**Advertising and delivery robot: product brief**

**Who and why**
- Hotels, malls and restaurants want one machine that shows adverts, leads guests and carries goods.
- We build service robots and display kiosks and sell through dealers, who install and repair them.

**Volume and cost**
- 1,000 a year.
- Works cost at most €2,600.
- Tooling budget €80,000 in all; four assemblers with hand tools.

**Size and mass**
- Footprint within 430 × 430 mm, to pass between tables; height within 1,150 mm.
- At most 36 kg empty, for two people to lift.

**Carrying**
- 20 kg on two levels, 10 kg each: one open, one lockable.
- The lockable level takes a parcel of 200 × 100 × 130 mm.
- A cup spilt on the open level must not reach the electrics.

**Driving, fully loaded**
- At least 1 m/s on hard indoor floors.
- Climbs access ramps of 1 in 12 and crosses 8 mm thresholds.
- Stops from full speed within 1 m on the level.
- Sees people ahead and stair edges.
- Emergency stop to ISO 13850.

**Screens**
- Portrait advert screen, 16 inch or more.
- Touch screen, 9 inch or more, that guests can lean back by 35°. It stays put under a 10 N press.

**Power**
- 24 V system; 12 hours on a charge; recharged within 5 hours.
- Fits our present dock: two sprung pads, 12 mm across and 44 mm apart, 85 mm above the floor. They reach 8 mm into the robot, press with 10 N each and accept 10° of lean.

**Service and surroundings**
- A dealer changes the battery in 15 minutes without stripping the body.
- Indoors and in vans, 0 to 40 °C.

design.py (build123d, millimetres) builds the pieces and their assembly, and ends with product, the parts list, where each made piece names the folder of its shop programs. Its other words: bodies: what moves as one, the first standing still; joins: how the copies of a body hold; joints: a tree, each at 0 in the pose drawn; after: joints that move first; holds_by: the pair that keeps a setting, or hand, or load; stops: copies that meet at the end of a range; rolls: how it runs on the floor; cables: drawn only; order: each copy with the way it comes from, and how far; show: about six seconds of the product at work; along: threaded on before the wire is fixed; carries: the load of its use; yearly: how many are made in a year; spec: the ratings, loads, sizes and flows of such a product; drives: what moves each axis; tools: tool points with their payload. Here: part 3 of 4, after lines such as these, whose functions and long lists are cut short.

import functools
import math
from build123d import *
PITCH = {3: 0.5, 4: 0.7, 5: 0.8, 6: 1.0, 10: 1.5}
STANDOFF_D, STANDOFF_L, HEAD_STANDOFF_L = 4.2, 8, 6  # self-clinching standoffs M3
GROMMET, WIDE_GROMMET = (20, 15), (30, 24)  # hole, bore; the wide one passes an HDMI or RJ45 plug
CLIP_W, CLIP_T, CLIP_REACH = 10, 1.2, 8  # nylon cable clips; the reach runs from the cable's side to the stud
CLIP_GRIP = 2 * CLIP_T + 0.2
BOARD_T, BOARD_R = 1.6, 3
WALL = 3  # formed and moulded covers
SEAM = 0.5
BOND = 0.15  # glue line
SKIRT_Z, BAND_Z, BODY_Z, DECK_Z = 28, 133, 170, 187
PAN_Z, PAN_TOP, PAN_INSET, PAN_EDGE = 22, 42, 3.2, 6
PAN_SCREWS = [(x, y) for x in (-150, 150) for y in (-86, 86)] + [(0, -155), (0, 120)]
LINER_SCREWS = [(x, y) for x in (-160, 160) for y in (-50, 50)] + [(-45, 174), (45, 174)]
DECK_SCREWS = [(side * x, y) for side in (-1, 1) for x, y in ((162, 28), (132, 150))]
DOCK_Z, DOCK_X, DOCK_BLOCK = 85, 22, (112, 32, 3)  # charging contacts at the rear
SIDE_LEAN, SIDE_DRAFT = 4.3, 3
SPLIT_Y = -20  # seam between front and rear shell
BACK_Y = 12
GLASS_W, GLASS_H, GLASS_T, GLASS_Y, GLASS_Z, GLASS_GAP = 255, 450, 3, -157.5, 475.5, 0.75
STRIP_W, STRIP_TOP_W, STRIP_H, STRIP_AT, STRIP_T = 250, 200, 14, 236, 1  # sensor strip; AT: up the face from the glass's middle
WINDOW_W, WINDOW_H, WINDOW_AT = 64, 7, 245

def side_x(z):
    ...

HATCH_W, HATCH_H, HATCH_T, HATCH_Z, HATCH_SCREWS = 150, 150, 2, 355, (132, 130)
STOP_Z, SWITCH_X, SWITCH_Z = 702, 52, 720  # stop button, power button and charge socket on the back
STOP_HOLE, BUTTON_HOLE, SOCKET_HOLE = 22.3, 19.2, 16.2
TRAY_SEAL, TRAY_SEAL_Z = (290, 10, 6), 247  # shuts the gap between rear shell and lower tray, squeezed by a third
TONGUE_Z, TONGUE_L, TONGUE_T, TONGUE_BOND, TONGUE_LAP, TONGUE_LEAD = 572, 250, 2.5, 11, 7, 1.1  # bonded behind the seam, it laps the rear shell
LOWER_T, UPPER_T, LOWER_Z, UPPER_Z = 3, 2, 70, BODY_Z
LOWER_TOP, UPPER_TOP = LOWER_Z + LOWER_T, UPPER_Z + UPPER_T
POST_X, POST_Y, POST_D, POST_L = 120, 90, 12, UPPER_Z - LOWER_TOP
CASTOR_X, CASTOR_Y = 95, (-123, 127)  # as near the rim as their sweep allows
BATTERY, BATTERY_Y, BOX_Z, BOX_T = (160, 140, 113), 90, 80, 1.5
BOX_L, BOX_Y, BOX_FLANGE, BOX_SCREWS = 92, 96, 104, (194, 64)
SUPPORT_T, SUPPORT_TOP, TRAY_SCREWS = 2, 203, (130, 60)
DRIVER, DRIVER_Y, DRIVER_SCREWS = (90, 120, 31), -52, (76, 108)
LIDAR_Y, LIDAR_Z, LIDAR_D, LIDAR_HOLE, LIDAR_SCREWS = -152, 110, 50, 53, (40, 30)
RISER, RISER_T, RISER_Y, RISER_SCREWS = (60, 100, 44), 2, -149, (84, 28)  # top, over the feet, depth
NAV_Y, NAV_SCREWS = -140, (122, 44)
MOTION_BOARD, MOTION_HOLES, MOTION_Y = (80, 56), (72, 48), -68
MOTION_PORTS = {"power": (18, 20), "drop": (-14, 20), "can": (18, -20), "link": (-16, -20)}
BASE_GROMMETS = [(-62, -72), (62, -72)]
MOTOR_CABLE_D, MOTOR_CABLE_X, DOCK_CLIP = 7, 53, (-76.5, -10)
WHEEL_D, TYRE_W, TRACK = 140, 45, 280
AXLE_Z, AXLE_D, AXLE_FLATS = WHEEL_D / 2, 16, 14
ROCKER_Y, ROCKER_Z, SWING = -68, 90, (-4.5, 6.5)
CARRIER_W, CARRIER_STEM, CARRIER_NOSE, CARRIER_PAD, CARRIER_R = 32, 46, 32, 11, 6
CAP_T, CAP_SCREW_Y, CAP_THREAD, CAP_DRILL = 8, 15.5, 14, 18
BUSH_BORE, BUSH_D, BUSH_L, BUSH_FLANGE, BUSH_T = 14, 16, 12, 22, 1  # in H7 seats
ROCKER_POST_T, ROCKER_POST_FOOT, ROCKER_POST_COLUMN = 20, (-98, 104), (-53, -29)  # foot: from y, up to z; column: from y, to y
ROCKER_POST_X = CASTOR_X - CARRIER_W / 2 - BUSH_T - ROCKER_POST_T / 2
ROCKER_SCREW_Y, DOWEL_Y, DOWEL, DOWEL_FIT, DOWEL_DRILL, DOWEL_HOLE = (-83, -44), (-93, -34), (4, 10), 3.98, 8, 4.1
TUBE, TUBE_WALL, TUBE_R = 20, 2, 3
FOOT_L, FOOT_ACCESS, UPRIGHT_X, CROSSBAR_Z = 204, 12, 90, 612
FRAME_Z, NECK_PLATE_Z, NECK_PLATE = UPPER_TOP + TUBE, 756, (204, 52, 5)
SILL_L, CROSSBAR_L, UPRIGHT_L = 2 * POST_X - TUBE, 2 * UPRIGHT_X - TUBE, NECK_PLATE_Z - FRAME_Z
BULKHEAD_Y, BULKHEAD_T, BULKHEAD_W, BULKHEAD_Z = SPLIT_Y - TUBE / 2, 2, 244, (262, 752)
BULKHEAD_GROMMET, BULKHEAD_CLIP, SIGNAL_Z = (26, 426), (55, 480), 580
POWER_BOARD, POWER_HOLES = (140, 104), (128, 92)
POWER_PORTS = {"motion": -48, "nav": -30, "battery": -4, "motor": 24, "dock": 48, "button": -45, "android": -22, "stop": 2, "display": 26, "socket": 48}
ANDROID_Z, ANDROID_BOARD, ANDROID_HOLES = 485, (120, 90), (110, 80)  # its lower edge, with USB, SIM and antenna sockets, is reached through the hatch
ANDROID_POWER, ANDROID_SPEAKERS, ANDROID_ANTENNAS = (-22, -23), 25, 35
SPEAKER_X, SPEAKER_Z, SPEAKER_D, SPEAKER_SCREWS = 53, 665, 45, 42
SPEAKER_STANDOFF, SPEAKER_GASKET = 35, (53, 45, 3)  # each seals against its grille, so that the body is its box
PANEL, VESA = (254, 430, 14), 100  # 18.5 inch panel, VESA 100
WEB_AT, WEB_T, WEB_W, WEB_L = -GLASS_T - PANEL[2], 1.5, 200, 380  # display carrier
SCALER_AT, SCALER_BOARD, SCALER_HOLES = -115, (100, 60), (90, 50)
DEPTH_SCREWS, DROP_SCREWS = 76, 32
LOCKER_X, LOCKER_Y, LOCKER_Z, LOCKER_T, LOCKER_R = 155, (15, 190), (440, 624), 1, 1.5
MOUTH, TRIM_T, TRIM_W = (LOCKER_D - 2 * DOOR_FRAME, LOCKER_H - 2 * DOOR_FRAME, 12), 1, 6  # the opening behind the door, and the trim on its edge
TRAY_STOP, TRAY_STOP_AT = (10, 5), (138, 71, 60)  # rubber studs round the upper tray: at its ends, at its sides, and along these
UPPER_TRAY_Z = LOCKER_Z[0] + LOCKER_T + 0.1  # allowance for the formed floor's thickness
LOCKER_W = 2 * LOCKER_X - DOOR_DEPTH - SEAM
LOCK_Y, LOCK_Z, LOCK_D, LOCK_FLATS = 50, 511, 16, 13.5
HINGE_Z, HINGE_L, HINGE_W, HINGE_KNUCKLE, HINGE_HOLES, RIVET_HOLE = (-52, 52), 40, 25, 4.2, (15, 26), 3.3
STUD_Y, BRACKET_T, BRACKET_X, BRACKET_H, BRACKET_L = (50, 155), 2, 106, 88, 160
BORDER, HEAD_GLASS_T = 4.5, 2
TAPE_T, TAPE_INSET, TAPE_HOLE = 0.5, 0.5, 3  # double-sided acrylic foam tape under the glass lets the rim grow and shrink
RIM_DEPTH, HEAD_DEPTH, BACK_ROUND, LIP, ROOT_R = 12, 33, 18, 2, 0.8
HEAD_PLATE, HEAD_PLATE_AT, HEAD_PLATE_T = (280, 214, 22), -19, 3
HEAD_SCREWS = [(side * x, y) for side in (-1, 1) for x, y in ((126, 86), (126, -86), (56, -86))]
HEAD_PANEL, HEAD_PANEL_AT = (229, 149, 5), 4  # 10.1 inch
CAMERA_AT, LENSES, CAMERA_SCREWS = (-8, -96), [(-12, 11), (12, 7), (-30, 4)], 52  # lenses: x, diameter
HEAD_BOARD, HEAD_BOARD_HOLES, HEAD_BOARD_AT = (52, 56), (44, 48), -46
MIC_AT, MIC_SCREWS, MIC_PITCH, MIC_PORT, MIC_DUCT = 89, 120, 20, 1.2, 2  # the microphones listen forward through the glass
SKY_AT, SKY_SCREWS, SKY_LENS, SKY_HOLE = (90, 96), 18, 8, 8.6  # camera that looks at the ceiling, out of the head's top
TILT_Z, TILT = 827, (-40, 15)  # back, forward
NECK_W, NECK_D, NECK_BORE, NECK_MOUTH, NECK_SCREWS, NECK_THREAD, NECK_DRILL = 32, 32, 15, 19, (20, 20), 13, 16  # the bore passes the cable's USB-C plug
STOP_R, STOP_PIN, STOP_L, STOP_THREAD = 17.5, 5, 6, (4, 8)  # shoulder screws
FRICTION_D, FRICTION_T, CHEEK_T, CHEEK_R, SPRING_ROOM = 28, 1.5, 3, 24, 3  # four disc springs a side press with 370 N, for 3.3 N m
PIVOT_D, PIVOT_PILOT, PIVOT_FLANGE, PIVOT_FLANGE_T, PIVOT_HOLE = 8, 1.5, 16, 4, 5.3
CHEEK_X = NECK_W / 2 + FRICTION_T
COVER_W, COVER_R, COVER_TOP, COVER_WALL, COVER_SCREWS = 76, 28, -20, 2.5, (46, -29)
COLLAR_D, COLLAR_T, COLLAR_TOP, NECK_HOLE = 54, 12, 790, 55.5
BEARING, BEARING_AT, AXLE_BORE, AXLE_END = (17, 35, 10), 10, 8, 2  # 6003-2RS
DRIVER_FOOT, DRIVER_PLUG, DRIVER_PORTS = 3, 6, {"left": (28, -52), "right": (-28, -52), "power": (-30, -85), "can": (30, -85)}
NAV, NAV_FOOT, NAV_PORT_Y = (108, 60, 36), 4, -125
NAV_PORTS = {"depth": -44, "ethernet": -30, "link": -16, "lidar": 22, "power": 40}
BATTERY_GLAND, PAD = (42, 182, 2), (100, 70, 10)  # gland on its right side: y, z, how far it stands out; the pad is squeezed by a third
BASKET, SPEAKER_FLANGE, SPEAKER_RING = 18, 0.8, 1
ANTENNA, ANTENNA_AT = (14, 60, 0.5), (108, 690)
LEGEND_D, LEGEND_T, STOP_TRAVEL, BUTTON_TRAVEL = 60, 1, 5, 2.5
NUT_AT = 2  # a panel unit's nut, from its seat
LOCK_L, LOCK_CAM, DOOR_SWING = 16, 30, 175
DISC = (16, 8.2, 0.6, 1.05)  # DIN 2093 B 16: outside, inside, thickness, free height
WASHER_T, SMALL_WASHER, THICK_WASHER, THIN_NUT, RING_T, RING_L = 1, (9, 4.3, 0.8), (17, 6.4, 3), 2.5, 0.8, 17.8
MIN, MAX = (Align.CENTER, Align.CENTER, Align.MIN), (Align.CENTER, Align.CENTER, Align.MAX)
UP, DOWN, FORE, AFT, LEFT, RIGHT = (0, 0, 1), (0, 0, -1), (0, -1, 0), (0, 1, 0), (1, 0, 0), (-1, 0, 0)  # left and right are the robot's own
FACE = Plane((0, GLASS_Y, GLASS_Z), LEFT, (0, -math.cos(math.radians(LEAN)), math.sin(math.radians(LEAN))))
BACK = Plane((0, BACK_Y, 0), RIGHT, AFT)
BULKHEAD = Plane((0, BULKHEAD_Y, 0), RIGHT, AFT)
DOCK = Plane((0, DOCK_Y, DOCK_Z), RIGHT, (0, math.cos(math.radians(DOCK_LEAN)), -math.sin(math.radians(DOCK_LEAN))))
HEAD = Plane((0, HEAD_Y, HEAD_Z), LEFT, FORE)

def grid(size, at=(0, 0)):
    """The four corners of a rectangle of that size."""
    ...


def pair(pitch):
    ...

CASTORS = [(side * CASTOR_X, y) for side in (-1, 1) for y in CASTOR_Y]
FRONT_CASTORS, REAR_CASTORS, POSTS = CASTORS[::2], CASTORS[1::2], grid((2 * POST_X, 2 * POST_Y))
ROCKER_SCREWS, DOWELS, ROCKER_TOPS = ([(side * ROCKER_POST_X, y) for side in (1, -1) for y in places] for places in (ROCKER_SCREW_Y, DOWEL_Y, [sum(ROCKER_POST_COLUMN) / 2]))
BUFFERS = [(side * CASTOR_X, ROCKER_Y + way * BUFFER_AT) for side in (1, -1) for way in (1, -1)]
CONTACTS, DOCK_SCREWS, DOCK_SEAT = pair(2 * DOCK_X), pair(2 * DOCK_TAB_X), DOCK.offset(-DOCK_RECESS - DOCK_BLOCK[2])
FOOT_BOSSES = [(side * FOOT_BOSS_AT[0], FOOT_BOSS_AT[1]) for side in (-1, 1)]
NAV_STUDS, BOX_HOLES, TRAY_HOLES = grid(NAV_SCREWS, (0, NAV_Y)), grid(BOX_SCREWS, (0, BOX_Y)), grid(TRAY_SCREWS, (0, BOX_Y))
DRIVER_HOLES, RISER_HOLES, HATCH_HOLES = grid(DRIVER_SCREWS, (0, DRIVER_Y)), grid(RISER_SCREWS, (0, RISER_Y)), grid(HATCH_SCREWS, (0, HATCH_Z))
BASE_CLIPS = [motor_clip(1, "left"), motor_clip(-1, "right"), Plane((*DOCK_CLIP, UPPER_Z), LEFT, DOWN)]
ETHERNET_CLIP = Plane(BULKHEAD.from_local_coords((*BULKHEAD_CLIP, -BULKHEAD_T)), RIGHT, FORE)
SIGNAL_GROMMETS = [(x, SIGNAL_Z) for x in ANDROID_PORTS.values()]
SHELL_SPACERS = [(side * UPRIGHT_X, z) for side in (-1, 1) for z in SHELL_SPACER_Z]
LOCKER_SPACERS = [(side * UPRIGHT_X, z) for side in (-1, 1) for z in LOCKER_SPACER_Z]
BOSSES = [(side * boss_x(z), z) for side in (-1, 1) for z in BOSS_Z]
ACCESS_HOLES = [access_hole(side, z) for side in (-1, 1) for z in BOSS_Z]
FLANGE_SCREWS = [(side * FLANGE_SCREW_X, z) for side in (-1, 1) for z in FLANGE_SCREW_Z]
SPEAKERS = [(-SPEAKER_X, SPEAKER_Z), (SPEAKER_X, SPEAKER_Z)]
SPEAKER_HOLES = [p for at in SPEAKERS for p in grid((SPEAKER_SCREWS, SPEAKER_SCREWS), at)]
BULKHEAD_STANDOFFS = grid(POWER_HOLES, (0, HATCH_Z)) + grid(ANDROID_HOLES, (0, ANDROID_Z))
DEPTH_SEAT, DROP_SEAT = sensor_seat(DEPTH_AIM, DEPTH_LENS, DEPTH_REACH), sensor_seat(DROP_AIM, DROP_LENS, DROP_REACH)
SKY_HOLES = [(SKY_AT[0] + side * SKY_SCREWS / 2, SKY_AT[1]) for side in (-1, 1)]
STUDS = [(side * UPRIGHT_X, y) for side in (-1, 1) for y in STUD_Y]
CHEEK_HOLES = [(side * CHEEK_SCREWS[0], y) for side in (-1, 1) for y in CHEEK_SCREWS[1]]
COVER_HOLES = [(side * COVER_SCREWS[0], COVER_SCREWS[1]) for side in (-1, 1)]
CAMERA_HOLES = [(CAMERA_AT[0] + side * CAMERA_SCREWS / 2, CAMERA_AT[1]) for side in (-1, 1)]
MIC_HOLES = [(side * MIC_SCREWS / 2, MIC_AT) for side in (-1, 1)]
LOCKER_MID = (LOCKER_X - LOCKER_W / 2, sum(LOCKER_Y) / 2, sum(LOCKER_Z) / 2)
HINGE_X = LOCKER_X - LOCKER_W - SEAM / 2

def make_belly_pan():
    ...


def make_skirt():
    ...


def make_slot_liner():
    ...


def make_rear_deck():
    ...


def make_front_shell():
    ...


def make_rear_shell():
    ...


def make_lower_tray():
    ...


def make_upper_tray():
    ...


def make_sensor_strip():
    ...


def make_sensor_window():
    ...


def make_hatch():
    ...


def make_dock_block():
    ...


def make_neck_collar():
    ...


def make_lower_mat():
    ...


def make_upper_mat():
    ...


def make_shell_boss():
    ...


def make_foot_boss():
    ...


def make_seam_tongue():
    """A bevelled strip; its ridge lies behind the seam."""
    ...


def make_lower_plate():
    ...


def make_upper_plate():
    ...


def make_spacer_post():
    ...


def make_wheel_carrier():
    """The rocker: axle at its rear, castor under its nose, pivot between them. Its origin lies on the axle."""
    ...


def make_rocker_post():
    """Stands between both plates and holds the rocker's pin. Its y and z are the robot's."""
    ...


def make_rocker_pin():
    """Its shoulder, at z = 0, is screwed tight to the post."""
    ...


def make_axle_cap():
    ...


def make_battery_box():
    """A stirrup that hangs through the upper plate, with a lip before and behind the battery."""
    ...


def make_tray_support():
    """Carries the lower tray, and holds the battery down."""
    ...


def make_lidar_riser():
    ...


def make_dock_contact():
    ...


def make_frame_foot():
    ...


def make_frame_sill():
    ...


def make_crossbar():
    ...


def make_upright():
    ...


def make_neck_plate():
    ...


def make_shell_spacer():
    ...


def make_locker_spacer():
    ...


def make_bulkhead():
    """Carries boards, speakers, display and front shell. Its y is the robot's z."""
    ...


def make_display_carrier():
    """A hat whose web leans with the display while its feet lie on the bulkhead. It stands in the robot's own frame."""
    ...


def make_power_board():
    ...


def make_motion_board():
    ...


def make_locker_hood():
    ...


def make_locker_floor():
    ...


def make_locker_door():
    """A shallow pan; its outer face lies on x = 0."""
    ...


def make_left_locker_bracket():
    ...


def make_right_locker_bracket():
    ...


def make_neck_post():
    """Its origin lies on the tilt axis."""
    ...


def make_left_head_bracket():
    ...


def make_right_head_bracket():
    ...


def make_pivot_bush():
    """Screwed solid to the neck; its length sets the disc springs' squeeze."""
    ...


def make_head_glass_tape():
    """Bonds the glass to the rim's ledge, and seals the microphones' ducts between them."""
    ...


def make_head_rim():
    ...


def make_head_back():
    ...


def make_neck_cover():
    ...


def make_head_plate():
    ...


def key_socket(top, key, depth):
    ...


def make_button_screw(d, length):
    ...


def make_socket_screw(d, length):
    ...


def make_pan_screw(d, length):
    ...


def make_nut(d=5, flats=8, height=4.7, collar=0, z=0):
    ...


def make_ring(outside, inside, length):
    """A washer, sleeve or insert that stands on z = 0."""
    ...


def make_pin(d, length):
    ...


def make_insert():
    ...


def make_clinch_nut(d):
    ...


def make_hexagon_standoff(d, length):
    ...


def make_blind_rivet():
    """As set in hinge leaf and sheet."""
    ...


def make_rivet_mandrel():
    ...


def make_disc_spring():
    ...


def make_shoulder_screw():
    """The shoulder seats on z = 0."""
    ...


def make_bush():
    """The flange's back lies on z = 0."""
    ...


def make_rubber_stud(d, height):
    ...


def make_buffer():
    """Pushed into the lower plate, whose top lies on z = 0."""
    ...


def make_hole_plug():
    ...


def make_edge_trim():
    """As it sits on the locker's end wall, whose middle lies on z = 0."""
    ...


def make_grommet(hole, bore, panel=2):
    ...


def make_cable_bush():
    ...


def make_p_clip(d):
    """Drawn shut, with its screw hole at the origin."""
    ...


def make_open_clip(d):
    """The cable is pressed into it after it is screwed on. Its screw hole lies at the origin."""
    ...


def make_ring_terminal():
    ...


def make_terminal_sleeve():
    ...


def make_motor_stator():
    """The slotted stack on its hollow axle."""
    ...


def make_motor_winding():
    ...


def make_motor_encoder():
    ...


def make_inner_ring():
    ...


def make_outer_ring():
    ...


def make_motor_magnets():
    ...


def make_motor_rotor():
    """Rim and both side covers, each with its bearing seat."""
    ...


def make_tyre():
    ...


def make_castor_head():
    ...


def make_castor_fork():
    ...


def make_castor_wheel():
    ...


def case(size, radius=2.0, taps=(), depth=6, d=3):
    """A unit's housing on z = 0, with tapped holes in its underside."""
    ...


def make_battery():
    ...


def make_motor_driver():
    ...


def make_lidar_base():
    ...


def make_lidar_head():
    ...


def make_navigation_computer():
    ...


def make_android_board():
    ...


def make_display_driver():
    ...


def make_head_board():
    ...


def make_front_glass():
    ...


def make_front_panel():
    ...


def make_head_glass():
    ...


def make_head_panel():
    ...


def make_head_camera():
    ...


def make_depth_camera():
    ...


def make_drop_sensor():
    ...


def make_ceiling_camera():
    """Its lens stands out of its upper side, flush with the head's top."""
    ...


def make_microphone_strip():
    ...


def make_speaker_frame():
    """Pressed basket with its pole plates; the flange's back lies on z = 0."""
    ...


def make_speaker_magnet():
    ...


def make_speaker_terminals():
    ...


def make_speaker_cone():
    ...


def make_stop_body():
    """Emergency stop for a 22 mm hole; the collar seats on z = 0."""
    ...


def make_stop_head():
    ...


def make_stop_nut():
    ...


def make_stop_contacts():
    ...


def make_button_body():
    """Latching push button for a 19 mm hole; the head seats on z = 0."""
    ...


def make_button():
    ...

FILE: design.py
def make_charge_socket():
    """GX16 socket; the panel's back lies on its flange, at z = 0."""
    with BuildPart() as socket:
        Cylinder(16 / 2, 11.5, align=MIN)
        Cylinder(16 / 2, 7.5, align=MAX)
        Cylinder(19 / 2, 2.5, align=MAX)
        with Locations((0, 0, 1)):
            Cylinder(13.2 / 2, 11, align=MIN, mode=Mode.SUBTRACT)
        with Locations((0, 0, -12)), GridLocations(7.6, 0, 2, 1):
            Cylinder(1, 21.5, align=MIN)
    return socket.part


# ======== Bought: lock and hinges

def make_lock_barrel():
    """The door's face lies on z = 0."""
    with BuildPart() as barrel:
        Cylinder(LOCK_D / 2, LOCK_L, align=MAX)
        Box(LOCK_D, LOCK_FLATS, 2 * LOCK_L, mode=Mode.INTERSECT)
        Cylinder(19 / 2, 2, align=MIN)
        chamfer(barrel.edges().group_by(Axis.Z)[-1], 0.8)
        Hole(11.1 / 2)
    return barrel.part


def make_lock_plug():
    root = -LOCK_L - TRIM_T - 0.2
    with BuildPart() as plug:
        with Locations((0, 0, 2)):
            Cylinder(11 / 2, 2 - root, align=MAX)
            Box(6.6, 2.1, LOCK_L, align=MAX, mode=Mode.SUBTRACT)  # keyway
        with BuildSketch(Plane.XY.offset(root)):
            with Locations(((LOCK_CAM - 6.5) / 2, 0)):
                RectangleRounded(LOCK_CAM + 6.5, 13, 4)
        extrude(amount=-2)
        add(key_socket(root - 2, 7, 3.5))  # the cam's screw
    return plug.part


def make_key():
    with BuildPart() as key:
        with BuildSketch(Plane.XZ):
            with Locations((0, 2 - LOCK_L)):
                Rectangle(6.5, LOCK_L + 4, align=(Align.CENTER, Align.MIN))
            with Locations((0, 11)):
                RectangleRounded(20, 16, 6)
            with Locations((0, 14.5)):
                Circle(2, mode=Mode.SUBTRACT)
        extrude(amount=1, both=True)
    return key.part


def hinge_leaf(side, knuckles):
    """Open flat: the leaf's back lies on z = 0, the pin runs along y."""
    pitch, r = HINGE_L / 3, HINGE_KNUCKLE / 2
    with BuildPart() as leaf:
        with Locations((side * (HINGE_W / 2 + r + 0.2) / 2, 0)):
            Box(HINGE_W / 2 - r - 0.2, HINGE_L, 1, align=MIN)
        for k in knuckles:
            with Locations((side * (r / 2 + 0.1), k * pitch)):
                Box(r + 0.2, pitch - 0.15, 1, align=MIN)
            with Locations(Location((0, k * pitch, r), (90, 0, 0))):
                Cylinder(r, pitch - 0.15)
        with Locations(*[p for p in grid(HINGE_HOLES) if p[0] * side > 0]):
            Hole(RIVET_HOLE / 2)
        with Locations(Location((0, 0, r), (90, 0, 0))):
            Cylinder(1.1 + 0.03 * (side > 0), HINGE_L, mode=Mode.ADD if side < 0 else Mode.SUBTRACT)
    return leaf.part


def make_fixed_leaf():
    return hinge_leaf(-1, (-1, 1))


def make_moving_leaf():
    return hinge_leaf(1, (0,))


# ======== Places

def at(plane, points, z=0.0, flip=False):
    """Places on a plane at height z, upright or turned over."""
    return [plane.location * Location((x, y, z), (180 * flip, 0, 0)) for x, y in points]


def sideways(side, x, y, z):
    """A place on the left (1) or right (-1) whose z points outward."""
    return Location((side * x, y, z), (0, side * 90, 0))


FLOOR, SIDES = Plane.XY, (1, -1)
WHEELS = [sideways(side, TRACK / 2, 0, AXLE_Z) for side in SIDES]
BEARINGS = [wheel * Pos(0, 0, z) for wheel in WHEELS for z in (BEARING_AT, -BEARING_AT - BEARING[2])]
CARRIERS = [(side * CASTOR_X, 0) for side in SIDES]
ROCKER_FACES = [sideways(side, ROCKER_POST_X + ROCKER_POST_T / 2, ROCKER_Y, ROCKER_Z) for side in SIDES]
ROCKER_BACKS = [face * Location((0, 0, -ROCKER_POST_T), (180, 0, 0)) for face in ROCKER_FACES]
BUSH_PLACES = [face * place for face in ROCKER_FACES for place in (Pos(0, 0, BUSH_T + CARRIER_W), Location((0, 0, BUSH_T), (180, 0, 0)))]
CASTOR_PLACES = [Location((x, y, LOWER_Z), (0, 0, -90)) for x, y in CASTORS]
BOSS_PLACES = [Plane((x, BULKHEAD_Y - BULKHEAD_T, z), (math.copysign(1, x), 0, math.tan(math.radians(SIDE_LEAN))), AFT).location for x, z in BOSSES]
FOOT_BOSS_PLACES = [Plane((x, y, UPPER_TOP), (math.copysign(1, x), -math.tan(math.radians(SIDE_DRAFT)), 0), DOWN).location for x, y in FOOT_BOSSES]
TONGUE_PLACES = [Plane((side * side_x(TONGUE_Z), SPLIT_Y, TONGUE_Z), (side, 0, math.tan(math.radians(SIDE_LEAN))), AFT).location * Pos(-WALL - BOND, 0, 0) for side in SIDES]
SPEAKER_PLACES = at(BULKHEAD, SPEAKERS, SPEAKER_STANDOFF)
TRAY_STOPS = [(LOCKER_MID[0] + x, LOCKER_MID[1] + y) for x, y in pair(2 * TRAY_STOP_AT[0]) + grid((2 * TRAY_STOP_AT[2], 2 * TRAY_STOP_AT[1]))]
BOARD_AT = STANDOFF_L - BULKHEAD_T
MOTION_Z, HEAD_BOARD_Z, HEAD_PLATE_BACK = UPPER_Z + STANDOFF_L, HEAD_PLATE_AT - HEAD_PLATE_T + HEAD_STANDOFF_L, HEAD_PLATE_AT - HEAD_PLATE_T
SCALER_Z, PAN_STANDOFF, DECK_STANDOFF, HATCH_STANDOFF = WEB_AT - STANDOFF_L, LOWER_Z - PAN_Z - WALL, DECK_Z - WALL - UPPER_TOP, BACK_Y - HATCH_T - BULKHEAD_Y
STOP = BACK.location * Pos(0, STOP_Z, LEGEND_T)
BUTTON, SOCKET = BACK.location * Pos(-SWITCH_X, SWITCH_Z), BACK.location * Pos(SWITCH_X, SWITCH_Z, -WALL)
LOCK = Plane((-LOCKER_X, LOCK_Y, LOCK_Z), FORE, RIGHT).location
HINGES = [Plane((HINGE_X, LOCKER_Y[1], LOCKER_MID[2] + z), RIGHT, AFT).location for z in HINGE_Z]
RIVET_PLACES = [hinge * Pos(side * HINGE_HOLES[0] / 2, y, 1) for side in SIDES for hinge in HINGES for y, _ in pair(HINGE_HOLES[1])]  # the door's four, then the hood's
PIVOT_X = CHEEK_X + CHEEK_T + SPRING_ROOM
DISCS = [sideways(side, PIVOT_X - (3.5 - k) * SPRING_ROOM / 4, SPLIT_Y, TILT_Z) * Rot(180 * k, 0, 0) * Pos(0, 0, -DISC[3] / 2) for side in SIDES for k in range(4)]  # back to back, at their free height
CLIPS = [clip.location for clip in (*BASE_CLIPS, ETHERNET_CLIP)]
RING_AT = -WASHER_T - THIN_NUT  # the terminal lies between two nuts, so that no plastic is in its grip

if __name__ == "__main__":
    m3x6, m3x8, tapping, short_tapping = make_pan_screw(3, 6), make_pan_screw(3, 8), make_pan_screw(2.9, 13), make_pan_screw(2.9, 9.5)
    m4x6, m4x8, m4x12, m5x10, m5x12, m5x20 = (make_button_screw(d, length) for d, length in ((4, 6), (4, 8), (4, 12), (5, 10), (5, 12), (5, 20)))
    m6x12, m6x16, cap_m5x16, cap_m6x16, cap_m6x20 = make_button_screw(6, 12), make_button_screw(6, 16), make_socket_screw(5, 16), make_socket_screw(6, 16), make_socket_screw(6, 20)
    clinch_m3, clinch_m4, standoff, short_standoff = make_clinch_nut(3), make_clinch_nut(4), make_ring(STANDOFF_D, 3, STANDOFF_L), make_ring(STANDOFF_D, 3, HEAD_STANDOFF_L)
    pan_standoff, deck_standoff, hatch_standoff = make_hexagon_standoff(4, PAN_STANDOFF), make_hexagon_standoff(4, DECK_STANDOFF), make_hexagon_standoff(3, HATCH_STANDOFF)

    nut, lock_nut, washer, insert, stud, rivet = make_nut(), make_nut(collar=1.5), make_ring(10, 5.3, WASHER_T), make_insert(), make_pin(5, 10), make_blind_rivet()
    small_stud, small_lock_nut, small_washer, thin_nut = make_pin(4, 12), make_nut(4, 7, 3.2, collar=1.8), make_ring(*SMALL_WASHER), make_nut(height=THIN_NUT)
    castor_head, castor_fork, castor_wheel, castor_nut = make_castor_head(), make_castor_fork(), make_castor_wheel(), make_nut(10, 16, 8.4)
    stator, winding, encoder, magnets, rotor, tyre = make_motor_stator(), make_motor_winding(), make_motor_encoder(), make_motor_magnets(), make_motor_rotor(), make_tyre()
    inner_ring, outer_ring, bush, buffer = make_inner_ring(), make_outer_ring(), make_bush(), make_buffer()
    post, carrier, axle_cap, rocker_post, rocker_pin = make_spacer_post(), make_wheel_carrier(), make_axle_cap(), make_rocker_post(), make_rocker_pin()
    dowel, thick_washer, tray_stop = make_pin(*DOWEL), make_ring(*THICK_WASHER), make_rubber_stud(*TRAY_STOP)
    foot, upright, shell_spacer, locker_spacer, boss = make_frame_foot(), make_upright(), make_shell_spacer(), make_locker_spacer(), make_shell_boss()
    grommet, wide_grommet, contact, terminal, base_clip = make_grommet(*GROMMET), make_grommet(*WIDE_GROMMET), make_dock_contact(), make_ring_terminal(), make_open_clip(MOTOR_CABLE_D)
    foot_boss, tongue, hole_plug, speaker_standoff, speaker_gasket = make_foot_boss(), make_seam_tongue(), make_hole_plug(), make_hexagon_standoff(3, SPEAKER_STANDOFF), make_ring(*SPEAKER_GASKET)
    speaker_frame, speaker_magnet, speaker_cone, speaker_tags = make_speaker_frame(), make_speaker_magnet(), make_speaker_cone(), make_speaker_terminals()
    antenna, fixed_leaf, moving_leaf, mandrel, sleeve = case(ANTENNA), make_fixed_leaf(), make_moving_leaf(), make_rivet_mandrel(), make_terminal_sleeve()
    friction_washer, disc_spring, pivot_bush, stop_pin = make_ring(FRICTION_D, PIVOT_D + 0.2, FRICTION_T), make_disc_spring(), make_pivot_bush(), make_shoulder_screw()

    assembly = Compound(children=[
        Pos(0, 0, LOWER_Z) * make_lower_plate(),  # Lower plate-1
        *[p * clinch_m4 for p in at(FLOOR, PAN_SCREWS, LOWER_TOP)],  # Pan nut
        *[p * clinch_m4 for p in at(FLOOR, DRIVER_HOLES, LOWER_Z, True)],  # Driver nut
        *[p * clinch_m4 for p in at(FLOOR, RISER_HOLES, LOWER_Z, True)],  # Riser nut
        *[p * clinch_m4 for p in at(DOCK_SEAT, DOCK_SCREWS, -LOWER_T, True)],  # Dock nut
        *[p * castor_head for p in CASTOR_PLACES],  # Castor head
        *[p * castor_fork for p in CASTOR_PLACES],  # Castor fork
        *[p * castor_wheel for p in CASTOR_PLACES],  # Castor wheel
        *[p * castor_nut for p in at(FLOOR, REAR_CASTORS, LOWER_TOP)],  # Castor nut
        *[p * post for p in at(FLOOR, POSTS, LOWER_TOP)],  # Spacer post
        *[p * m6x16 for p in at(FLOOR, POSTS + ROCKER_SCREWS, LOWER_Z, True)],  # Lower plate screw
        *[p * pan_standoff for p in at(FLOOR, PAN_SCREWS, LOWER_Z, True)],  # Pan standoff
        *[p * buffer for p in at(FLOOR, BUFFERS, LOWER_TOP)],  # Rocker buffer
        *[p * carrier for p in at(FLOOR, CARRIERS, AXLE_Z)],  # Wheel carrier
        *[p * bush for p in BUSH_PLACES],  # Rocker bush
        *[Pos(side * ROCKER_POST_X, 0, 0) * rocker_post for side in SIDES],  # Rocker post
        *[p * dowel for p in at(FLOOR, DOWELS, LOWER_Z + DOWEL[1], True)],  # Dowel
        *[p * rocker_pin for p in ROCKER_FACES],  # Rocker pin
        *[p * thick_washer for p in ROCKER_BACKS],  # Rocker washer
        *[p * Pos(0, 0, THICK_WASHER[2]) * m6x12 for p in ROCKER_BACKS],  # Rocker screw
        *[p * stator for p in WHEELS],  # Motor stator
        *[p * winding for p in WHEELS],  # Motor winding
        *[p * encoder for p in WHEELS],  # Motor encoder
        *[p * inner_ring for p in BEARINGS],  # Motor bearing inner ring
        *[p * outer_ring for p in BEARINGS],  # Motor bearing outer ring
        *[p * magnets for p in WHEELS],  # Motor magnets
        *[p * rotor for p in WHEELS],  # Motor rotor
        *[p * tyre for p in WHEELS],  # Tyre
        *[p * axle_cap for p in at(FLOOR, CARRIERS, AXLE_Z - AXLE_FLATS / 2 - CAP_T)],  # Axle cap
        *[p * cap_m6x20 for p in at(FLOOR, [(x, y) for x, _ in CARRIERS for y in (-CAP_SCREW_Y, CAP_SCREW_Y)], AXLE_Z - AXLE_FLATS / 2 - CAP_T, True)],  # Cap screw
        Pos(0, DRIVER_Y, LOWER_TOP) * make_motor_driver(),  # Motor driver-1
        *[p * m4x8 for p in at(FLOOR, DRIVER_HOLES, LOWER_TOP + DRIVER_FOOT)],  # Driver screw
        Pos(0, RISER_Y, LOWER_TOP) * make_lidar_riser(),  # Lidar riser-1
        Pos(0, LIDAR_Y, LIDAR_Z) * make_lidar_base(),  # Lidar base-1
        Pos(0, LIDAR_Y, LIDAR_Z) * make_lidar_head(),  # Lidar head-1
        *[p * m3x6 for p in at(FLOOR, grid(LIDAR_SCREWS, (0, LIDAR_Y)), LIDAR_Z - RISER_T, True)],  # Lidar screw
        *[p * m4x8 for p in at(FLOOR, RISER_HOLES, LOWER_TOP + RISER_T)],  # Riser screw
        Pos(0, 0, UPPER_Z) * make_upper_plate(),  # Upper plate-1
        *[p * standoff for p in at(FLOOR, grid(MOTION_HOLES, (0, MOTION_Y)), UPPER_Z)],  # Motion board standoff
        *[p * small_stud for p in at(FLOOR, NAV_STUDS, UPPER_Z)],  # Computer stud
        *[p * clinch_m4 for p in at(FLOOR, BOX_HOLES, UPPER_Z, True)],  # Battery box nut
        *[p * clinch_m4 for p in at(FLOOR, LINER_SCREWS, UPPER_TOP)],  # Liner nut
        *[p * clinch_m4 for p in at(FLOOR, DECK_SCREWS, UPPER_Z, True)],  # Deck nut
        *[p * Pos(0, 0, -UPPER_T) * small_stud for p in CLIPS],  # Clip stud
        *[p * base_clip for p in CLIPS[:3]],  # Base cable clip
        CLIPS[3] * make_p_clip(5),  # Ethernet clip-1
        *[p * Pos(0, 0, CLIP_GRIP) * small_washer for p in CLIPS],  # Clip washer
        *[p * Pos(0, 0, CLIP_GRIP + SMALL_WASHER[2]) * small_lock_nut for p in CLIPS],  # Clip nut
        *[p * grommet for p in at(FLOOR, BASE_GROMMETS, UPPER_TOP)],  # Base grommet
        Location() * make_slot_liner(),  # Slot liner-1
        *[p * m4x8 for p in at(FLOOR, LINER_SCREWS, UPPER_Z - WALL, True)],  # Liner screw
        *[p * m6x16 for p in at(FLOOR, ROCKER_TOPS, UPPER_TOP)],  # Post screw
        *[p * deck_standoff for p in at(FLOOR, DECK_SCREWS, UPPER_TOP)],  # Deck standoff
        *[Location((side * POST_X, FOOT_L / 2, UPPER_TOP + TUBE / 2), (90, 0, 0)) * foot for side in SIDES],  # Frame foot
        Location((-SILL_L / 2, SPLIT_Y, UPPER_TOP + TUBE / 2), (0, 90, 0)) * make_frame_sill(),  # Frame sill-1
        *[Pos(side * UPRIGHT_X, SPLIT_Y, FRAME_Z) * upright for side in SIDES],  # Upright
        Location((-CROSSBAR_L / 2, SPLIT_Y, CROSSBAR_Z), (0, 90, 0)) * make_crossbar(),  # Crossbar-1
        Pos(0, SPLIT_Y, NECK_PLATE_Z) * make_neck_plate(),  # Neck plate-1
        *[p * cap_m6x16 for p in at(FLOOR, POSTS, UPPER_TOP + TUBE_WALL)],  # Frame screw
        Pos(0, SPLIT_Y, TILT_Z) * make_neck_post(),  # Neck post-1
        *[p * cap_m5x16 for p in at(FLOOR, grid(NECK_SCREWS, (0, SPLIT_Y)), NECK_PLATE_Z, True)],  # Neck screw
        Pos(0, SPLIT_Y, NECK_PLATE_Z) * make_cable_bush(),  # Cable bush-1
        Pos(0, SPLIT_Y, COLLAR_TOP - COLLAR_T) * make_neck_collar(),  # Neck collar-1
        Pos(0, BOX_Y, BOX_Z) * make_battery_box(),  # Battery box-1
        Pos(0, BATTERY_Y, BOX_Z + BOX_T) * make_battery(),  # Battery-1
        Pos(0, BOX_Y, BOX_Z + BOX_T + BATTERY[2]) * case(PAD),  # Battery pad-1
        Pos(0, BOX_Y, UPPER_TOP + BOX_T) * make_tray_support(),  # Tray support-1
        *[p * clinch_m4 for p in at(FLOOR, TRAY_HOLES, SUPPORT_TOP - SUPPORT_T, True)],  # Tray nut
        *[p * m4x8 for p in at(FLOOR, BOX_HOLES, UPPER_TOP + BOX_T + SUPPORT_T)],  # Battery box screw
        Pos(0, NAV_Y, UPPER_TOP) * make_navigation_computer(),  # Navigation computer-1
        *[p * small_lock_nut for p in at(FLOOR, NAV_STUDS, UPPER_TOP + NAV_FOOT)],  # Computer nut
        Pos(0, MOTION_Y, MOTION_Z) * make_motion_board(),  # Motion board-1
        *[p * m3x6 for p in at(FLOOR, grid(MOTION_HOLES, (0, MOTION_Y)), MOTION_Z + BOARD_T)],  # Motion board screw
        BULKHEAD.location * make_bulkhead(),  # Bulkhead-1
        *[p * standoff for p in at(BULKHEAD, BULKHEAD_STANDOFFS, -BULKHEAD_T)],  # Board standoff
        *[p * clinch_m3 for p in at(BULKHEAD, SPEAKER_HOLES, -BULKHEAD_T, True)],  # Speaker nut
        *[p * clinch_m3 for p in at(BULKHEAD, HATCH_HOLES, -BULKHEAD_T, True)],  # Hatch nut
        BULKHEAD.location * Pos(BULKHEAD_GROMMET) * grommet,  # Bulkhead grommet-1
        *[p * wide_grommet for p in at(BULKHEAD, SIGNAL_GROMMETS)],  # Signal grommet
        BULKHEAD.location * Pos(0, HATCH_Z, BOARD_AT) * make_power_board(),  # Power board-1
        BULKHEAD.location * Pos(0, ANDROID_Z, BOARD_AT) * make_android_board(),  # Android board-1
        *[p * m3x6 for p in at(BULKHEAD, BULKHEAD_STANDOFFS, BOARD_AT + BOARD_T)],  # Board screw
        *[p * speaker_frame for p in SPEAKER_PLACES],  # Speaker frame
        *[p * speaker_magnet for p in SPEAKER_PLACES],  # Speaker magnet
        *[p * speaker_cone for p in SPEAKER_PLACES],  # Speaker cone
        *[p * speaker_tags for p in SPEAKER_PLACES],  # Speaker terminals
        *[p * Pos(0, 0, SPEAKER_FLANGE + SPEAKER_RING) * speaker_gasket for p in SPEAKER_PLACES],  # Speaker gasket
        *[p * speaker_standoff for p in at(BULKHEAD, SPEAKER_HOLES)],  # Speaker standoff
        *[p * m3x6 for p in at(BULKHEAD, SPEAKER_HOLES, SPEAKER_STANDOFF + SPEAKER_FLANGE)],  # Speaker screw
        *[p * hatch_standoff for p in at(BULKHEAD, HATCH_HOLES)],  # Hatch standoff
        *[p * m5x12 for p in at(BULKHEAD, SHELL_SPACERS + LOCKER_SPACERS, -BULKHEAD_T, True)],  # Bulkhead screw
        *[p * shell_spacer for p in at(BULKHEAD, SHELL_SPACERS, TUBE_WALL)],  # Shell spacer
        *[p * locker_spacer for p in at(BULKHEAD, LOCKER_SPACERS, TUBE_WALL)],  # Locker spacer
        Location() * make_display_carrier(),  # Display carrier-1
        *[p * clinch_m4 for p in at(BULKHEAD, FLANGE_SCREWS, -BULKHEAD_T - WEB_T, True)],  # Carrier nut
        *[p * standoff for p in at(FACE, grid(SCALER_HOLES, (0, SCALER_AT)), WEB_AT, True)],  # Display driver standoff
        FACE.location * Pos(0, 0, WEB_AT) * make_front_panel(),  # Front panel-1
        FACE.location * Pos(0, 0, -GLASS_T) * make_front_glass(),  # Front glass-1
        *[p * m4x6 for p in at(FACE, grid((VESA, VESA)), WEB_AT - WEB_T, True)],  # Panel screw
        FACE.location * Location((0, SCALER_AT, SCALER_Z), (180, 0, 0)) * make_display_driver(),  # Display driver-1
        *[p * m3x6 for p in at(FACE, grid(SCALER_HOLES, (0, SCALER_AT)), SCALER_Z - BOARD_T, True)],  # Display driver screw
        DEPTH_SEAT.location * make_depth_camera(),  # Depth camera-1
        DROP_SEAT.location * make_drop_sensor(),  # Drop sensor-1
        *[p * m3x6 for p in at(DEPTH_SEAT, pair(DEPTH_SCREWS), -WEB_T, True) + at(DROP_SEAT, pair(DROP_SCREWS), -WEB_T, True)],  # Sensor screw
        *[p * m4x8 for p in at(BULKHEAD, FLANGE_SCREWS)],  # Carrier screw
        Location() * make_front_shell(),  # Front shell-1
        *[p * boss for p in BOSS_PLACES],  # Shell boss
        *[p * foot_boss for p in FOOT_BOSS_PLACES],  # Foot boss
        *[p * insert for p in BOSS_PLACES + FOOT_BOSS_PLACES],  # Boss insert
        *[p * tongue for p in TONGUE_PLACES],  # Seam tongue
        FACE.location * Pos(0, 0, -STRIP_T) * make_sensor_strip(),  # Sensor strip-1
        FACE.location * Pos(0, WINDOW_AT, -STRIP_T) * make_sensor_window(),  # Sensor window-1
        *[p * m4x8 for p in at(BULKHEAD, BOSSES)],  # Front shell screw
        *[p * m4x12 for p in at(FLOOR, FOOT_BOSSES, UPPER_Z - WALL, True)],  # Foot screw
        Location() * make_rear_deck(),  # Rear deck-1
        *[p * m4x8 for p in at(FLOOR, DECK_SCREWS, DECK_Z)],  # Deck screw
        Location() * make_rear_shell(),  # Rear shell-1
        STOP * Pos(0, 0, -LEGEND_T) * make_ring(LEGEND_D, STOP_HOLE, LEGEND_T),  # Stop legend plate-1
        STOP * make_stop_body(),  # Stop button body-1
        STOP * make_stop_head(),  # Stop button head-1
        STOP * Pos(0, 0, NUT_AT - LEGEND_T - WALL) * make_stop_nut(),  # Stop button nut-1
        STOP * make_stop_contacts(),  # Stop button contacts-1
        BUTTON * make_button_body(),  # Power switch-1
        BUTTON * make_button(),  # Power button-1
        BUTTON * Pos(0, 0, NUT_AT - WALL) * make_nut(19, 22, 3, z=-NUT_AT - 3),  # Power switch nut-1
        SOCKET * make_charge_socket(),  # Charge socket-1
        SOCKET * Pos(0, 0, WALL - NUT_AT) * make_nut(16, 18, 2, z=NUT_AT),  # Charge socket nut-1
        *[p * antenna for p in at(BACK, [(side * ANTENNA_AT[0], ANTENNA_AT[1]) for side in SIDES], -WALL, True)],  # Antenna
        *[p * m5x10 for p in at(BACK, SHELL_SPACERS)],  # Rear shell screw
        *[hole.location * hole_plug for hole in ACCESS_HOLES],  # Hole plug
        BACK.location * Pos(0, TRAY_SEAL_Z) * case(TRAY_SEAL, 0.5),  # Tray seal-1
        BACK.location * Pos(0, HATCH_Z, -HATCH_T) * make_hatch(),  # Hatch-1
        *[p * m3x6 for p in at(BACK, HATCH_HOLES)],  # Hatch screw
        Location() * make_lower_tray(),  # Lower tray-1
        *[p * small_washer for p in at(FLOOR, TRAY_HOLES, SUPPORT_TOP + WALL)],  # Tray sealing washer
        *[p * m4x8 for p in at(FLOOR, TRAY_HOLES, SUPPORT_TOP + WALL + SMALL_WASHER[2])],  # Tray screw
        Pos(0, BOX_Y, SUPPORT_TOP + WALL) * make_lower_mat(),  # Lower mat-1
        Pos(0, BACK_Y + SEAM, LOCKER_Z[0]) * make_left_locker_bracket(),  # Left locker bracket-1
        Pos(0, BACK_Y + SEAM, LOCKER_Z[0]) * make_right_locker_bracket(),  # Right locker bracket-1
        *[p * m5x10 for p in at(BACK, LOCKER_SPACERS, SEAM + BRACKET_T)],  # Locker bracket screw
        Pos(LOCKER_MID) * make_locker_floor(),  # Locker floor-1
        Pos(LOCKER_MID) * make_locker_hood(),  # Locker hood-1
        *[p * stud for p in at(FLOOR, STUDS, LOCKER_Z[0] + LOCKER_T, True)],  # Locker stud
        *[p * lock_nut for p in at(FLOOR, STUDS, LOCKER_Z[0] - BRACKET_T, True)],  # Locker nut
        Plane((LOCKER_X - LOCKER_W + LOCKER_T / 2, *LOCKER_MID[1:]), AFT, LEFT).location * make_edge_trim(),  # Edge trim-1
        *[p * tray_stop for p in at(FLOOR, TRAY_STOPS, LOCKER_Z[0] + LOCKER_T)],  # Tray stop
        Pos(*LOCKER_MID[:2], UPPER_TRAY_Z) * make_upper_tray(),  # Upper tray-1
        Pos(*LOCKER_MID[:2], UPPER_TRAY_Z + WALL) * make_upper_mat(),  # Upper mat-1
        Pos(-LOCKER_X, *LOCKER_MID[1:]) * make_locker_door(),  # Locker door-1
        *[p * fixed_leaf for p in HINGES],  # Fixed hinge leaf
        *[p * moving_leaf for p in HINGES],  # Moving hinge leaf
        *[p * rivet for p in RIVET_PLACES],  # Blind rivet
        *[p * mandrel for p in RIVET_PLACES],  # Rivet mandrel
        LOCK * make_lock_barrel(),  # Lock barrel-1
        LOCK * Location((0, 0, -LOCKER_T), (180, 0, 0)) * make_nut(LOCK_D, 19, 2.5),  # Lock nut-1
        LOCK * make_lock_plug(),  # Lock plug-1
        LOCK * make_key(),  # Key-1
        HEAD.location * Pos(0, 0, HEAD_PLATE_AT) * make_head_plate(),  # Head plate-1
        *[p * clinch_m4 for p in at(HEAD, CHEEK_HOLES, HEAD_PLATE_AT)],  # Head plate nut
        *[p * short_standoff for p in at(HEAD, grid(HEAD_BOARD_HOLES, (0, HEAD_BOARD_AT)), HEAD_PLATE_BACK)],  # Head board standoff
        HEAD.location * Pos(0, HEAD_BOARD_AT, HEAD_BOARD_Z) * make_head_board(),  # Head board-1
        *[p * m3x6 for p in at(HEAD, grid(HEAD_BOARD_HOLES, (0, HEAD_BOARD_AT)), HEAD_BOARD_Z + BOARD_T)],  # Head board screw
        HEAD.location * Pos(*CAMERA_AT, HEAD_PLATE_AT) * make_head_camera(),  # Head camera-1
        *[p * m3x8 for p in at(HEAD, CAMERA_HOLES, HEAD_PLATE_BACK, True)],  # Head camera screw
        HEAD.location * Pos(0, MIC_AT, HEAD_PLATE_AT) * make_microphone_strip(),  # Microphone strip-1
        *[p * m3x8 for p in at(HEAD, MIC_HOLES, HEAD_PLATE_BACK, True)],  # Microphone screw
        HEAD.location * Pos(*SKY_AT, HEAD_PLATE_AT) * make_ceiling_camera(),  # Ceiling camera-1
        *[p * m3x8 for p in at(HEAD, SKY_HOLES, HEAD_PLATE_BACK, True)],  # Ceiling camera screw
        HEAD.location * make_left_head_bracket(),  # Left head bracket-1
        HEAD.location * make_right_head_bracket(),  # Right head bracket-1
        *[p * m4x8 for p in at(HEAD, CHEEK_HOLES, HEAD_PLATE_BACK - CHEEK_T, True)],  # Head bracket screw
        *[sideways(side, NECK_W / 2, SPLIT_Y, TILT_Z) * friction_washer for side in SIDES],  # Friction washer
        HEAD.location * make_head_rim(),  # Head rim-1
        HEAD.location * Pos(0, 0, -HEAD_GLASS_T - TAPE_T) * make_head_glass_tape(),  # Head glass tape-1
        HEAD.location * make_head_glass(),  # Head glass-1
        HEAD.location * Pos(0, HEAD_PANEL_AT, -HEAD_GLASS_T - HEAD_PANEL[2]) * make_head_panel(),  # Head panel-1
        HEAD.location * make_head_back(),  # Head back-1
        *[p * tapping for p in at(HEAD, HEAD_SCREWS, HEAD_PLATE_BACK - 2.5, True)],  # Head screw
        *[p * disc_spring for p in DISCS],  # Disc spring
        *[sideways(side, PIVOT_X, SPLIT_Y, TILT_Z) * pivot_bush for side in SIDES],  # Pivot bush
        *[sideways(side, PIVOT_X + PIVOT_FLANGE_T, SPLIT_Y, TILT_Z) * m5x20 for side in SIDES],  # Pivot screw
        *[sideways(side, NECK_W / 2, SPLIT_Y, TILT_Z - STOP_R) * stop_pin for side in SIDES],  # Stop pin
        HEAD.location * make_neck_cover(),  # Neck cover-1
        *[p * short_tapping for p in at(HEAD, COVER_HOLES, -HEAD_DEPTH - COVER_WALL, True)],  # Neck cover screw
        Location() * make_skirt(),  # Skirt-1
        Location() * make_belly_pan(),  # Belly pan-1
        *[p * m4x8 for p in at(FLOOR, PAN_SCREWS, PAN_Z, True)],  # Pan screw
        DOCK_SEAT.location * make_dock_block(),  # Dock block-1
        *[p * m4x8 for p in at(DOCK_SEAT, DOCK_SCREWS, DOCK_BLOCK[2])],  # Dock screw
        *[p * contact for p in at(DOCK_SEAT, CONTACTS, DOCK_BLOCK[2])],  # Dock contact
        *[p * washer for p in at(DOCK_SEAT, CONTACTS, 0, True)],  # Contact washer
        *[p * thin_nut for p in at(DOCK_SEAT, CONTACTS, -WASHER_T, True)],  # Contact nut
        *[p * Rot(0, 0, -90) * terminal for p in at(DOCK_SEAT, CONTACTS, RING_AT, True)],  # Ring terminal
        *[p * Rot(0, 0, -90) * sleeve for p in at(DOCK_SEAT, CONTACTS, RING_AT, True)],  # Terminal sleeve
        *[p * nut for p in at(DOCK_SEAT, CONTACTS, RING_AT - RING_T, True)],  # Terminal nut
    ])


# ======== The product

def made(name, material, finish):
    return {name: {"folder": name.lower().replace(" ", "_"), "material": material, "finish": finish}}


def bought(name, material, finish, grams, **more):
    return {"bought": name, "material": material, "finish": finish, "grams": grams, **more}


def thread(d, pitch, start, end, points=((0, 0),), male=False):
    return [{"male": male, "d": d, "pitch": pitch, "from": [x, y, start], "to": [x, y, end]} for x, y in points]


def hexagon_standoff(d, length):
    name = f"male-female hexagon standoff M{d} x {length:g} + {2 * d}, {5.5 if d == 3 else 7} across flats, brass"
    return bought(name, "brass", "brass", round(0.0225 * d * d * length, 1), threads=thread(d, PITCH[d], 0, -2 * d, male=True) + thread(d, PITCH[d], length, length - 2 * d))


def each(name, count, first=1):
    return [f"{name}-{k}" for k in range(first, first + count)]


def put(copies, way=None, travel=30):
    copies = [copies] if isinstance(copies, str) else copies
    return {"put": copies, **({"from": list(way), "travel": travel} if way else {})}


def on(plane, x, y, z):
    return tuple(plane.from_local_coords((x, y, z)))


def both_ways(plane):
    return [tuple(round(v, 4) for v in way) for way in (plane.z_dir, -plane.z_dir)]


def clipped(clip, d):
    """Where a cable of that diameter lies in its clip."""
    return on(clip, -CLIP_REACH - d / 2, 0, CLIP_T + d / 2)

def lead(d, finish, *corners):
    """A cable along straight runs with round bends. A body's name among the corners holds for those that follow."""
    body, points = "chassis", []
    for item in corners:
        if isinstance(item, str):
            body = item
        else:
            points.append((body, Vector(item)))
    ways = [(b - a).normalized() for (_, a), (_, b) in zip(points, points[1:])]
    through = [(*points[0], ways[0])]
    for (body, p), a, b in zip(points[1:], ways, ways[1:]):
        reach = CABLE_BEND * d * math.tan(math.radians(a.get_angle(b) / 2))
        through += [(body, p - a * reach, a), (body, p + b * reach, b)]
    through.append((*points[-1], ways[-1]))
    return {"d": d, "finish": finish, "through": [[body, [round(v, 2) for v in p], [round(v, 3) for v in way]] for body, p, way in through]}


ABS, STEEL, SHEET, ALLOY = "ABS", "mild steel S235", "steel DC01", "aluminium 5052-H32"
WHITE, BLACK, POWDER = "#f2f1f6 plastic", "#0c0c0e plastic", "dark grey paint"
MOTOR = "hub motor 5.5 inch, brushless, 24 V 100 W, with Hall sensors and 1024-line encoder"
CASTOR = "short-trail swivel castor for mobile robots, stem M10 x 15, 50 x 20 rubber, 70 high, 40 kg"
LIDAR = "time-of-flight lidar, 25 m, 5 V 2 W"
FRONT_DISPLAY = "18.5 inch LCD with bonded cover glass, 12 V 12 W, VESA 100"
HEAD_DISPLAY = "10.1 inch touch LCD with bonded cover glass, 5 V 3 W"
SPEAKER = "full-range loudspeaker 52 x 52 x 32, 4 ohm, 5 W"
STOP_BUTTON = "emergency stop button 22 mm, 40 mm head, twist release, 2 NC"
SWITCH = "panel push button 19 mm, latching, flush, 5 A"
CHARGE_SOCKET = "GX aviation connector, 16 mm panel socket, 2 pins, 125 V, 7 A"
CAM_LOCK = "cam lock 16 x 16, cam 30, with short key"
RIVET = "blind rivet 3.2 x 6, dome, aluminium, set in a grip of 2"
TERMINAL = "crimp ring terminal M5, blue, 1.5-2.5 mm2"
HINGE = "butt hinge 40 x 25 x 1, steel, for rivets"
FASTENERS = {  # machine screws, plain nuts and castor stems go in with threadlocker, of a grade that is safe on ABS where they hold a cover
    "ISO7045 M3x6": ["Lidar screw", "Motion board screw", "Board screw", "Speaker screw", "Display driver screw", "Sensor screw", "Hatch screw", "Head board screw"],
    "ISO7045 M3x8": ["Head camera screw", "Microphone screw", "Ceiling camera screw"], "TAPPING 2.9x13": ["Head screw"], "TAPPING 2.9x9.5": ["Neck cover screw"],
    "ISO7380 M4x6": ["Panel screw"], "ISO7380 M4x12": ["Foot screw"],
    "ISO7380 M4x8": ["Driver screw", "Riser screw", "Liner screw", "Tray screw", "Battery box screw", "Carrier screw", "Front shell screw", "Deck screw", "Head bracket screw", "Pan screw", "Dock screw"],
    "ISO7380 M5x10": ["Rear shell screw", "Locker bracket screw"], "ISO7380 M5x12": ["Bulkhead screw"], "ISO7380 M5x20": ["Pivot screw"],
    "ISO7380 M6x12": ["Rocker screw"], "ISO7380 M6x16": ["Lower plate screw", "Post screw"],
    "ISO4762 M5x16": ["Neck screw"], "ISO4762 M6x16": ["Frame screw"], "ISO4762 M6x20": ["Cap screw"],  # 4 N m on the axle caps
    "CLINCH M3": ["Speaker nut", "Hatch nut"], "CLINCH M4": ["Pan nut", "Driver nut", "Riser nut", "Liner nut", "Deck nut", "Tray nut", "Battery box nut", "Carrier nut", "Head plate nut", "Dock nut"],
    "STUD M4x12": ["Computer stud", "Clip stud"], "STUD M5x10": ["Locker stud"], "INSERT M4x8": ["Boss insert"],
    "STANDOFF M3x8": ["Motion board standoff", "Board standoff", "Display driver standoff"], "STANDOFF M3x6": ["Head board standoff"],
    "ISO4032 M5": ["Terminal nut"], "ISO4032 M10": ["Castor nut"], "ISO4035 M5": ["Contact nut"], "ISO10511 M4": ["Computer nut", "Clip nut"], "ISO7040 M5": ["Locker nut"],
    "ISO7089 M4": ["Clip washer"], "ISO7089 M5": ["Contact washer"], "NYLON M4": ["Tray sealing washer"], "ISO2338 4x10": ["Dowel"],
}
SIDE_NAMES, FRONT_CASTOR = {1: "left", 2: "right"}, {1: 3, 2: 1}
CASTOR_SEATS = {FRONT_CASTOR[k]: f"{side} carrier" for k, side in SIDE_NAMES.items()}
(FACE_OUT, FACE_IN), (DOCK_OUT, DOCK_IN), (DEPTH_OUT, DEPTH_IN), (DROP_OUT, DROP_IN) = (both_ways(plane) for plane in (FACE, DOCK, DEPTH_SEAT, DROP_SEAT))


def motor_fixed(k):
    return [f"Motor stator-{k}", f"Motor winding-{k}", f"Motor encoder-{k}", *each("Motor bearing inner ring", 2, 2 * k - 1)]


def motor_turning(k):
    return [f"Motor rotor-{k}", f"Motor magnets-{k}", f"Tyre-{k}", *each("Motor bearing outer ring", 2, 2 * k - 1)]


def drive_group(k, outward, inward):
    return [
        {"group": f"{SIDE_NAMES[k]} drive", "steps": [
            put(f"Wheel carrier-{k}"), put(f"Rocker bush-{2 * k - 1}", outward), put(f"Rocker bush-{2 * k}", inward), put(f"Rocker pin-{k}", outward, 60),
            put(f"Rocker post-{k}", inward), put(each("Dowel", 2, 2 * k - 1), DOWN), put(f"Rocker washer-{k}", inward), put(f"Rocker screw-{k}", inward),
            put(motor_fixed(k) + motor_turning(k), outward, 50), put(f"Axle cap-{k}", DOWN), put(each("Cap screw", 2, 2 * k - 1), DOWN)]},
        put(f"@{SIDE_NAMES[k]} drive", UP, 180)]


def from_both_sides(name, travel=25):
    return [put(f"{name}-1", LEFT, travel), put(f"{name}-2", RIGHT, travel)]


def from_behind(copies, drop, *first):
    """In from the rear and down; first: any moves nearer to its place."""
    return {**put(copies), "path": [*first, [0, 0, drop], [0, 200, 0]]}


# Ends of the cables
CABLE_BEND, PLUG_Y, LANE_Y = 3.3, BULKHEAD_Y + BOARD_AT + BOARD_T + 4, 2
POWER_LOW, POWER_TOP, UNDER_BULKHEAD = HATCH_Z - POWER_BOARD[1] / 2 + 7, HATCH_Z + POWER_BOARD[1] / 2 - 7, 232
PORT = {name: -x for name, x in POWER_PORTS.items()}
MOTION = {name: (x, y + MOTION_Y) for name, (x, y) in MOTION_PORTS.items()}
NAV_AT = {name: (x, NAV_PORT_Y) for name, x in NAV_PORTS.items()}
MOTION_TOP, NAV_TOP, DRIVER_TOP = MOTION_Z + BOARD_T + 2, UPPER_TOP + NAV[2] + 1, LOWER_TOP + DRIVER[2] + DRIVER_PLUG
ANDROID_LOW, ANDROID_TOP, ANDROID_FACE = ANDROID_Z - ANDROID_BOARD[1] / 2, ANDROID_Z + ANDROID_BOARD[1] / 2, BULKHEAD_Y + BOARD_AT + BOARD_T
SCALER_TOP, SCALER_PLUG = SCALER_AT + SCALER_BOARD[1] / 2, SCALER_Z - BOARD_T - 4
POWER_WAY, DATA_WAY = BASE_GROMMETS
AXLE_MOUTH, HEAD_PLUG = CASTOR_X - CARRIER_W / 2 - AXLE_END, on(HEAD, 0, HEAD_BOARD_AT - 4, HEAD_BOARD_Z - 8)
ETHERNET_LANE, BATTERY_LANE, FRONT_LANE = clipped(ETHERNET_CLIP, 5)[:2], (-105.5, -4.5), -60
RED, DARK, GREY = "red plastic", "black rubber", "grey plastic"


def motor_cable(side, name):
    (x, y), z = DRIVER_PORTS[name], clipped(BASE_CLIPS[0], MOTOR_CABLE_D)[2]
    return lead(MOTOR_CABLE_D, DARK, f"{name} carrier", (side * AXLE_MOUTH, 0, AXLE_Z), (side * MOTOR_CABLE_X, 0, AXLE_Z), "chassis", (side * MOTOR_CABLE_X, 0, z), (x, y, z), (x, y, DRIVER_TOP))


def dock_wire(side, finish):
    """One of a pair that runs forward over the right rocker, through a clip."""
    (lane, _, high), x, y, step = clipped(BASE_CLIPS[2], MOTOR_CABLE_D), side * DOCK_X, POWER_WAY[1] + 2 * side, 1.75 * side
    return lead(3, finish, on(DOCK_SEAT, -x, RING_L, RING_AT - 2), (x, 181, 128 + step), (-70, 174, 142 + step), (lane, 150, 142 + step), (lane, 50, 142 + step), (lane, 10, high + step), (lane, -26, high + step),
                (lane, -48, 152 + step), (lane, y, 152 + step), (POWER_WAY[0] - 4, y, 152 + step), (POWER_WAY[0] - 4, y, 250 - step), (PORT["dock"] - 2.5 * side, PLUG_Y, 250 - step), (PORT["dock"] - 2.5 * side, PLUG_Y, POWER_LOW))


def riser_wire(d, finish, x, *rest):
    """From the top of the power board, up behind the Android board and the crossbar."""
    return lead(d, finish, (x, PLUG_Y, POWER_TOP), (x, PLUG_Y, 422), (x, LANE_Y, 446), *rest)


def stop_wires(side):
    """The pair to one of the stop button's two contacts."""
    inner, outer, x, y = PORT["stop"] + 1.25 * side, PORT["stop"] + 3.75 * side, 5 * side, -26
    return [riser_wire(2, RED, inner, (inner, LANE_Y, 640), (x, y, 668), (x, y, STOP_Z - 19)),
            riser_wire(2, RED, outer, (outer, LANE_Y, 632), (19 * side, y, 668), (19 * side, y, 734), (x, y, 734), (x, y, STOP_Z + 19))]


def switch_wire(d, finish, port, side, tag, pitch, y):
    """Up between the speakers and over one of them, to the power button (1) or the charge socket (-1)."""
    x, lane, z = PORT[port] + 2.25 * tag, 22 * side + 2 * tag, 698.5 - 2.25 * side * tag
    return riser_wire(d, finish, x, (x, LANE_Y, 600), (lane, LANE_Y, 632), (lane, LANE_Y, z), (side * SWITCH_X + pitch * tag, y, z), (side * SWITCH_X + pitch * tag, y, SWITCH_Z - 1.2))


def speaker_wire(side, tag, finish):
    x, y, z = side * SPEAKER_X + 3 * tag, BULKHEAD_Y + SPEAKER_STANDOFF - 19.25, ANDROID_Z + ANDROID_SPEAKERS - 1.5 * side * tag
    lane = side * 69 + 2 * tag
    return lead(1.5, finish, (x, y, SPEAKER_Z - 23.2), (x, y, 635), (x, -5, 626), (x, -5, 598), (lane, -5, 570), (lane, ANDROID_FACE + 3, 545), (lane, ANDROID_FACE + 3, z), (side * ANDROID_BOARD[0] / 2, ANDROID_FACE + 3, z))
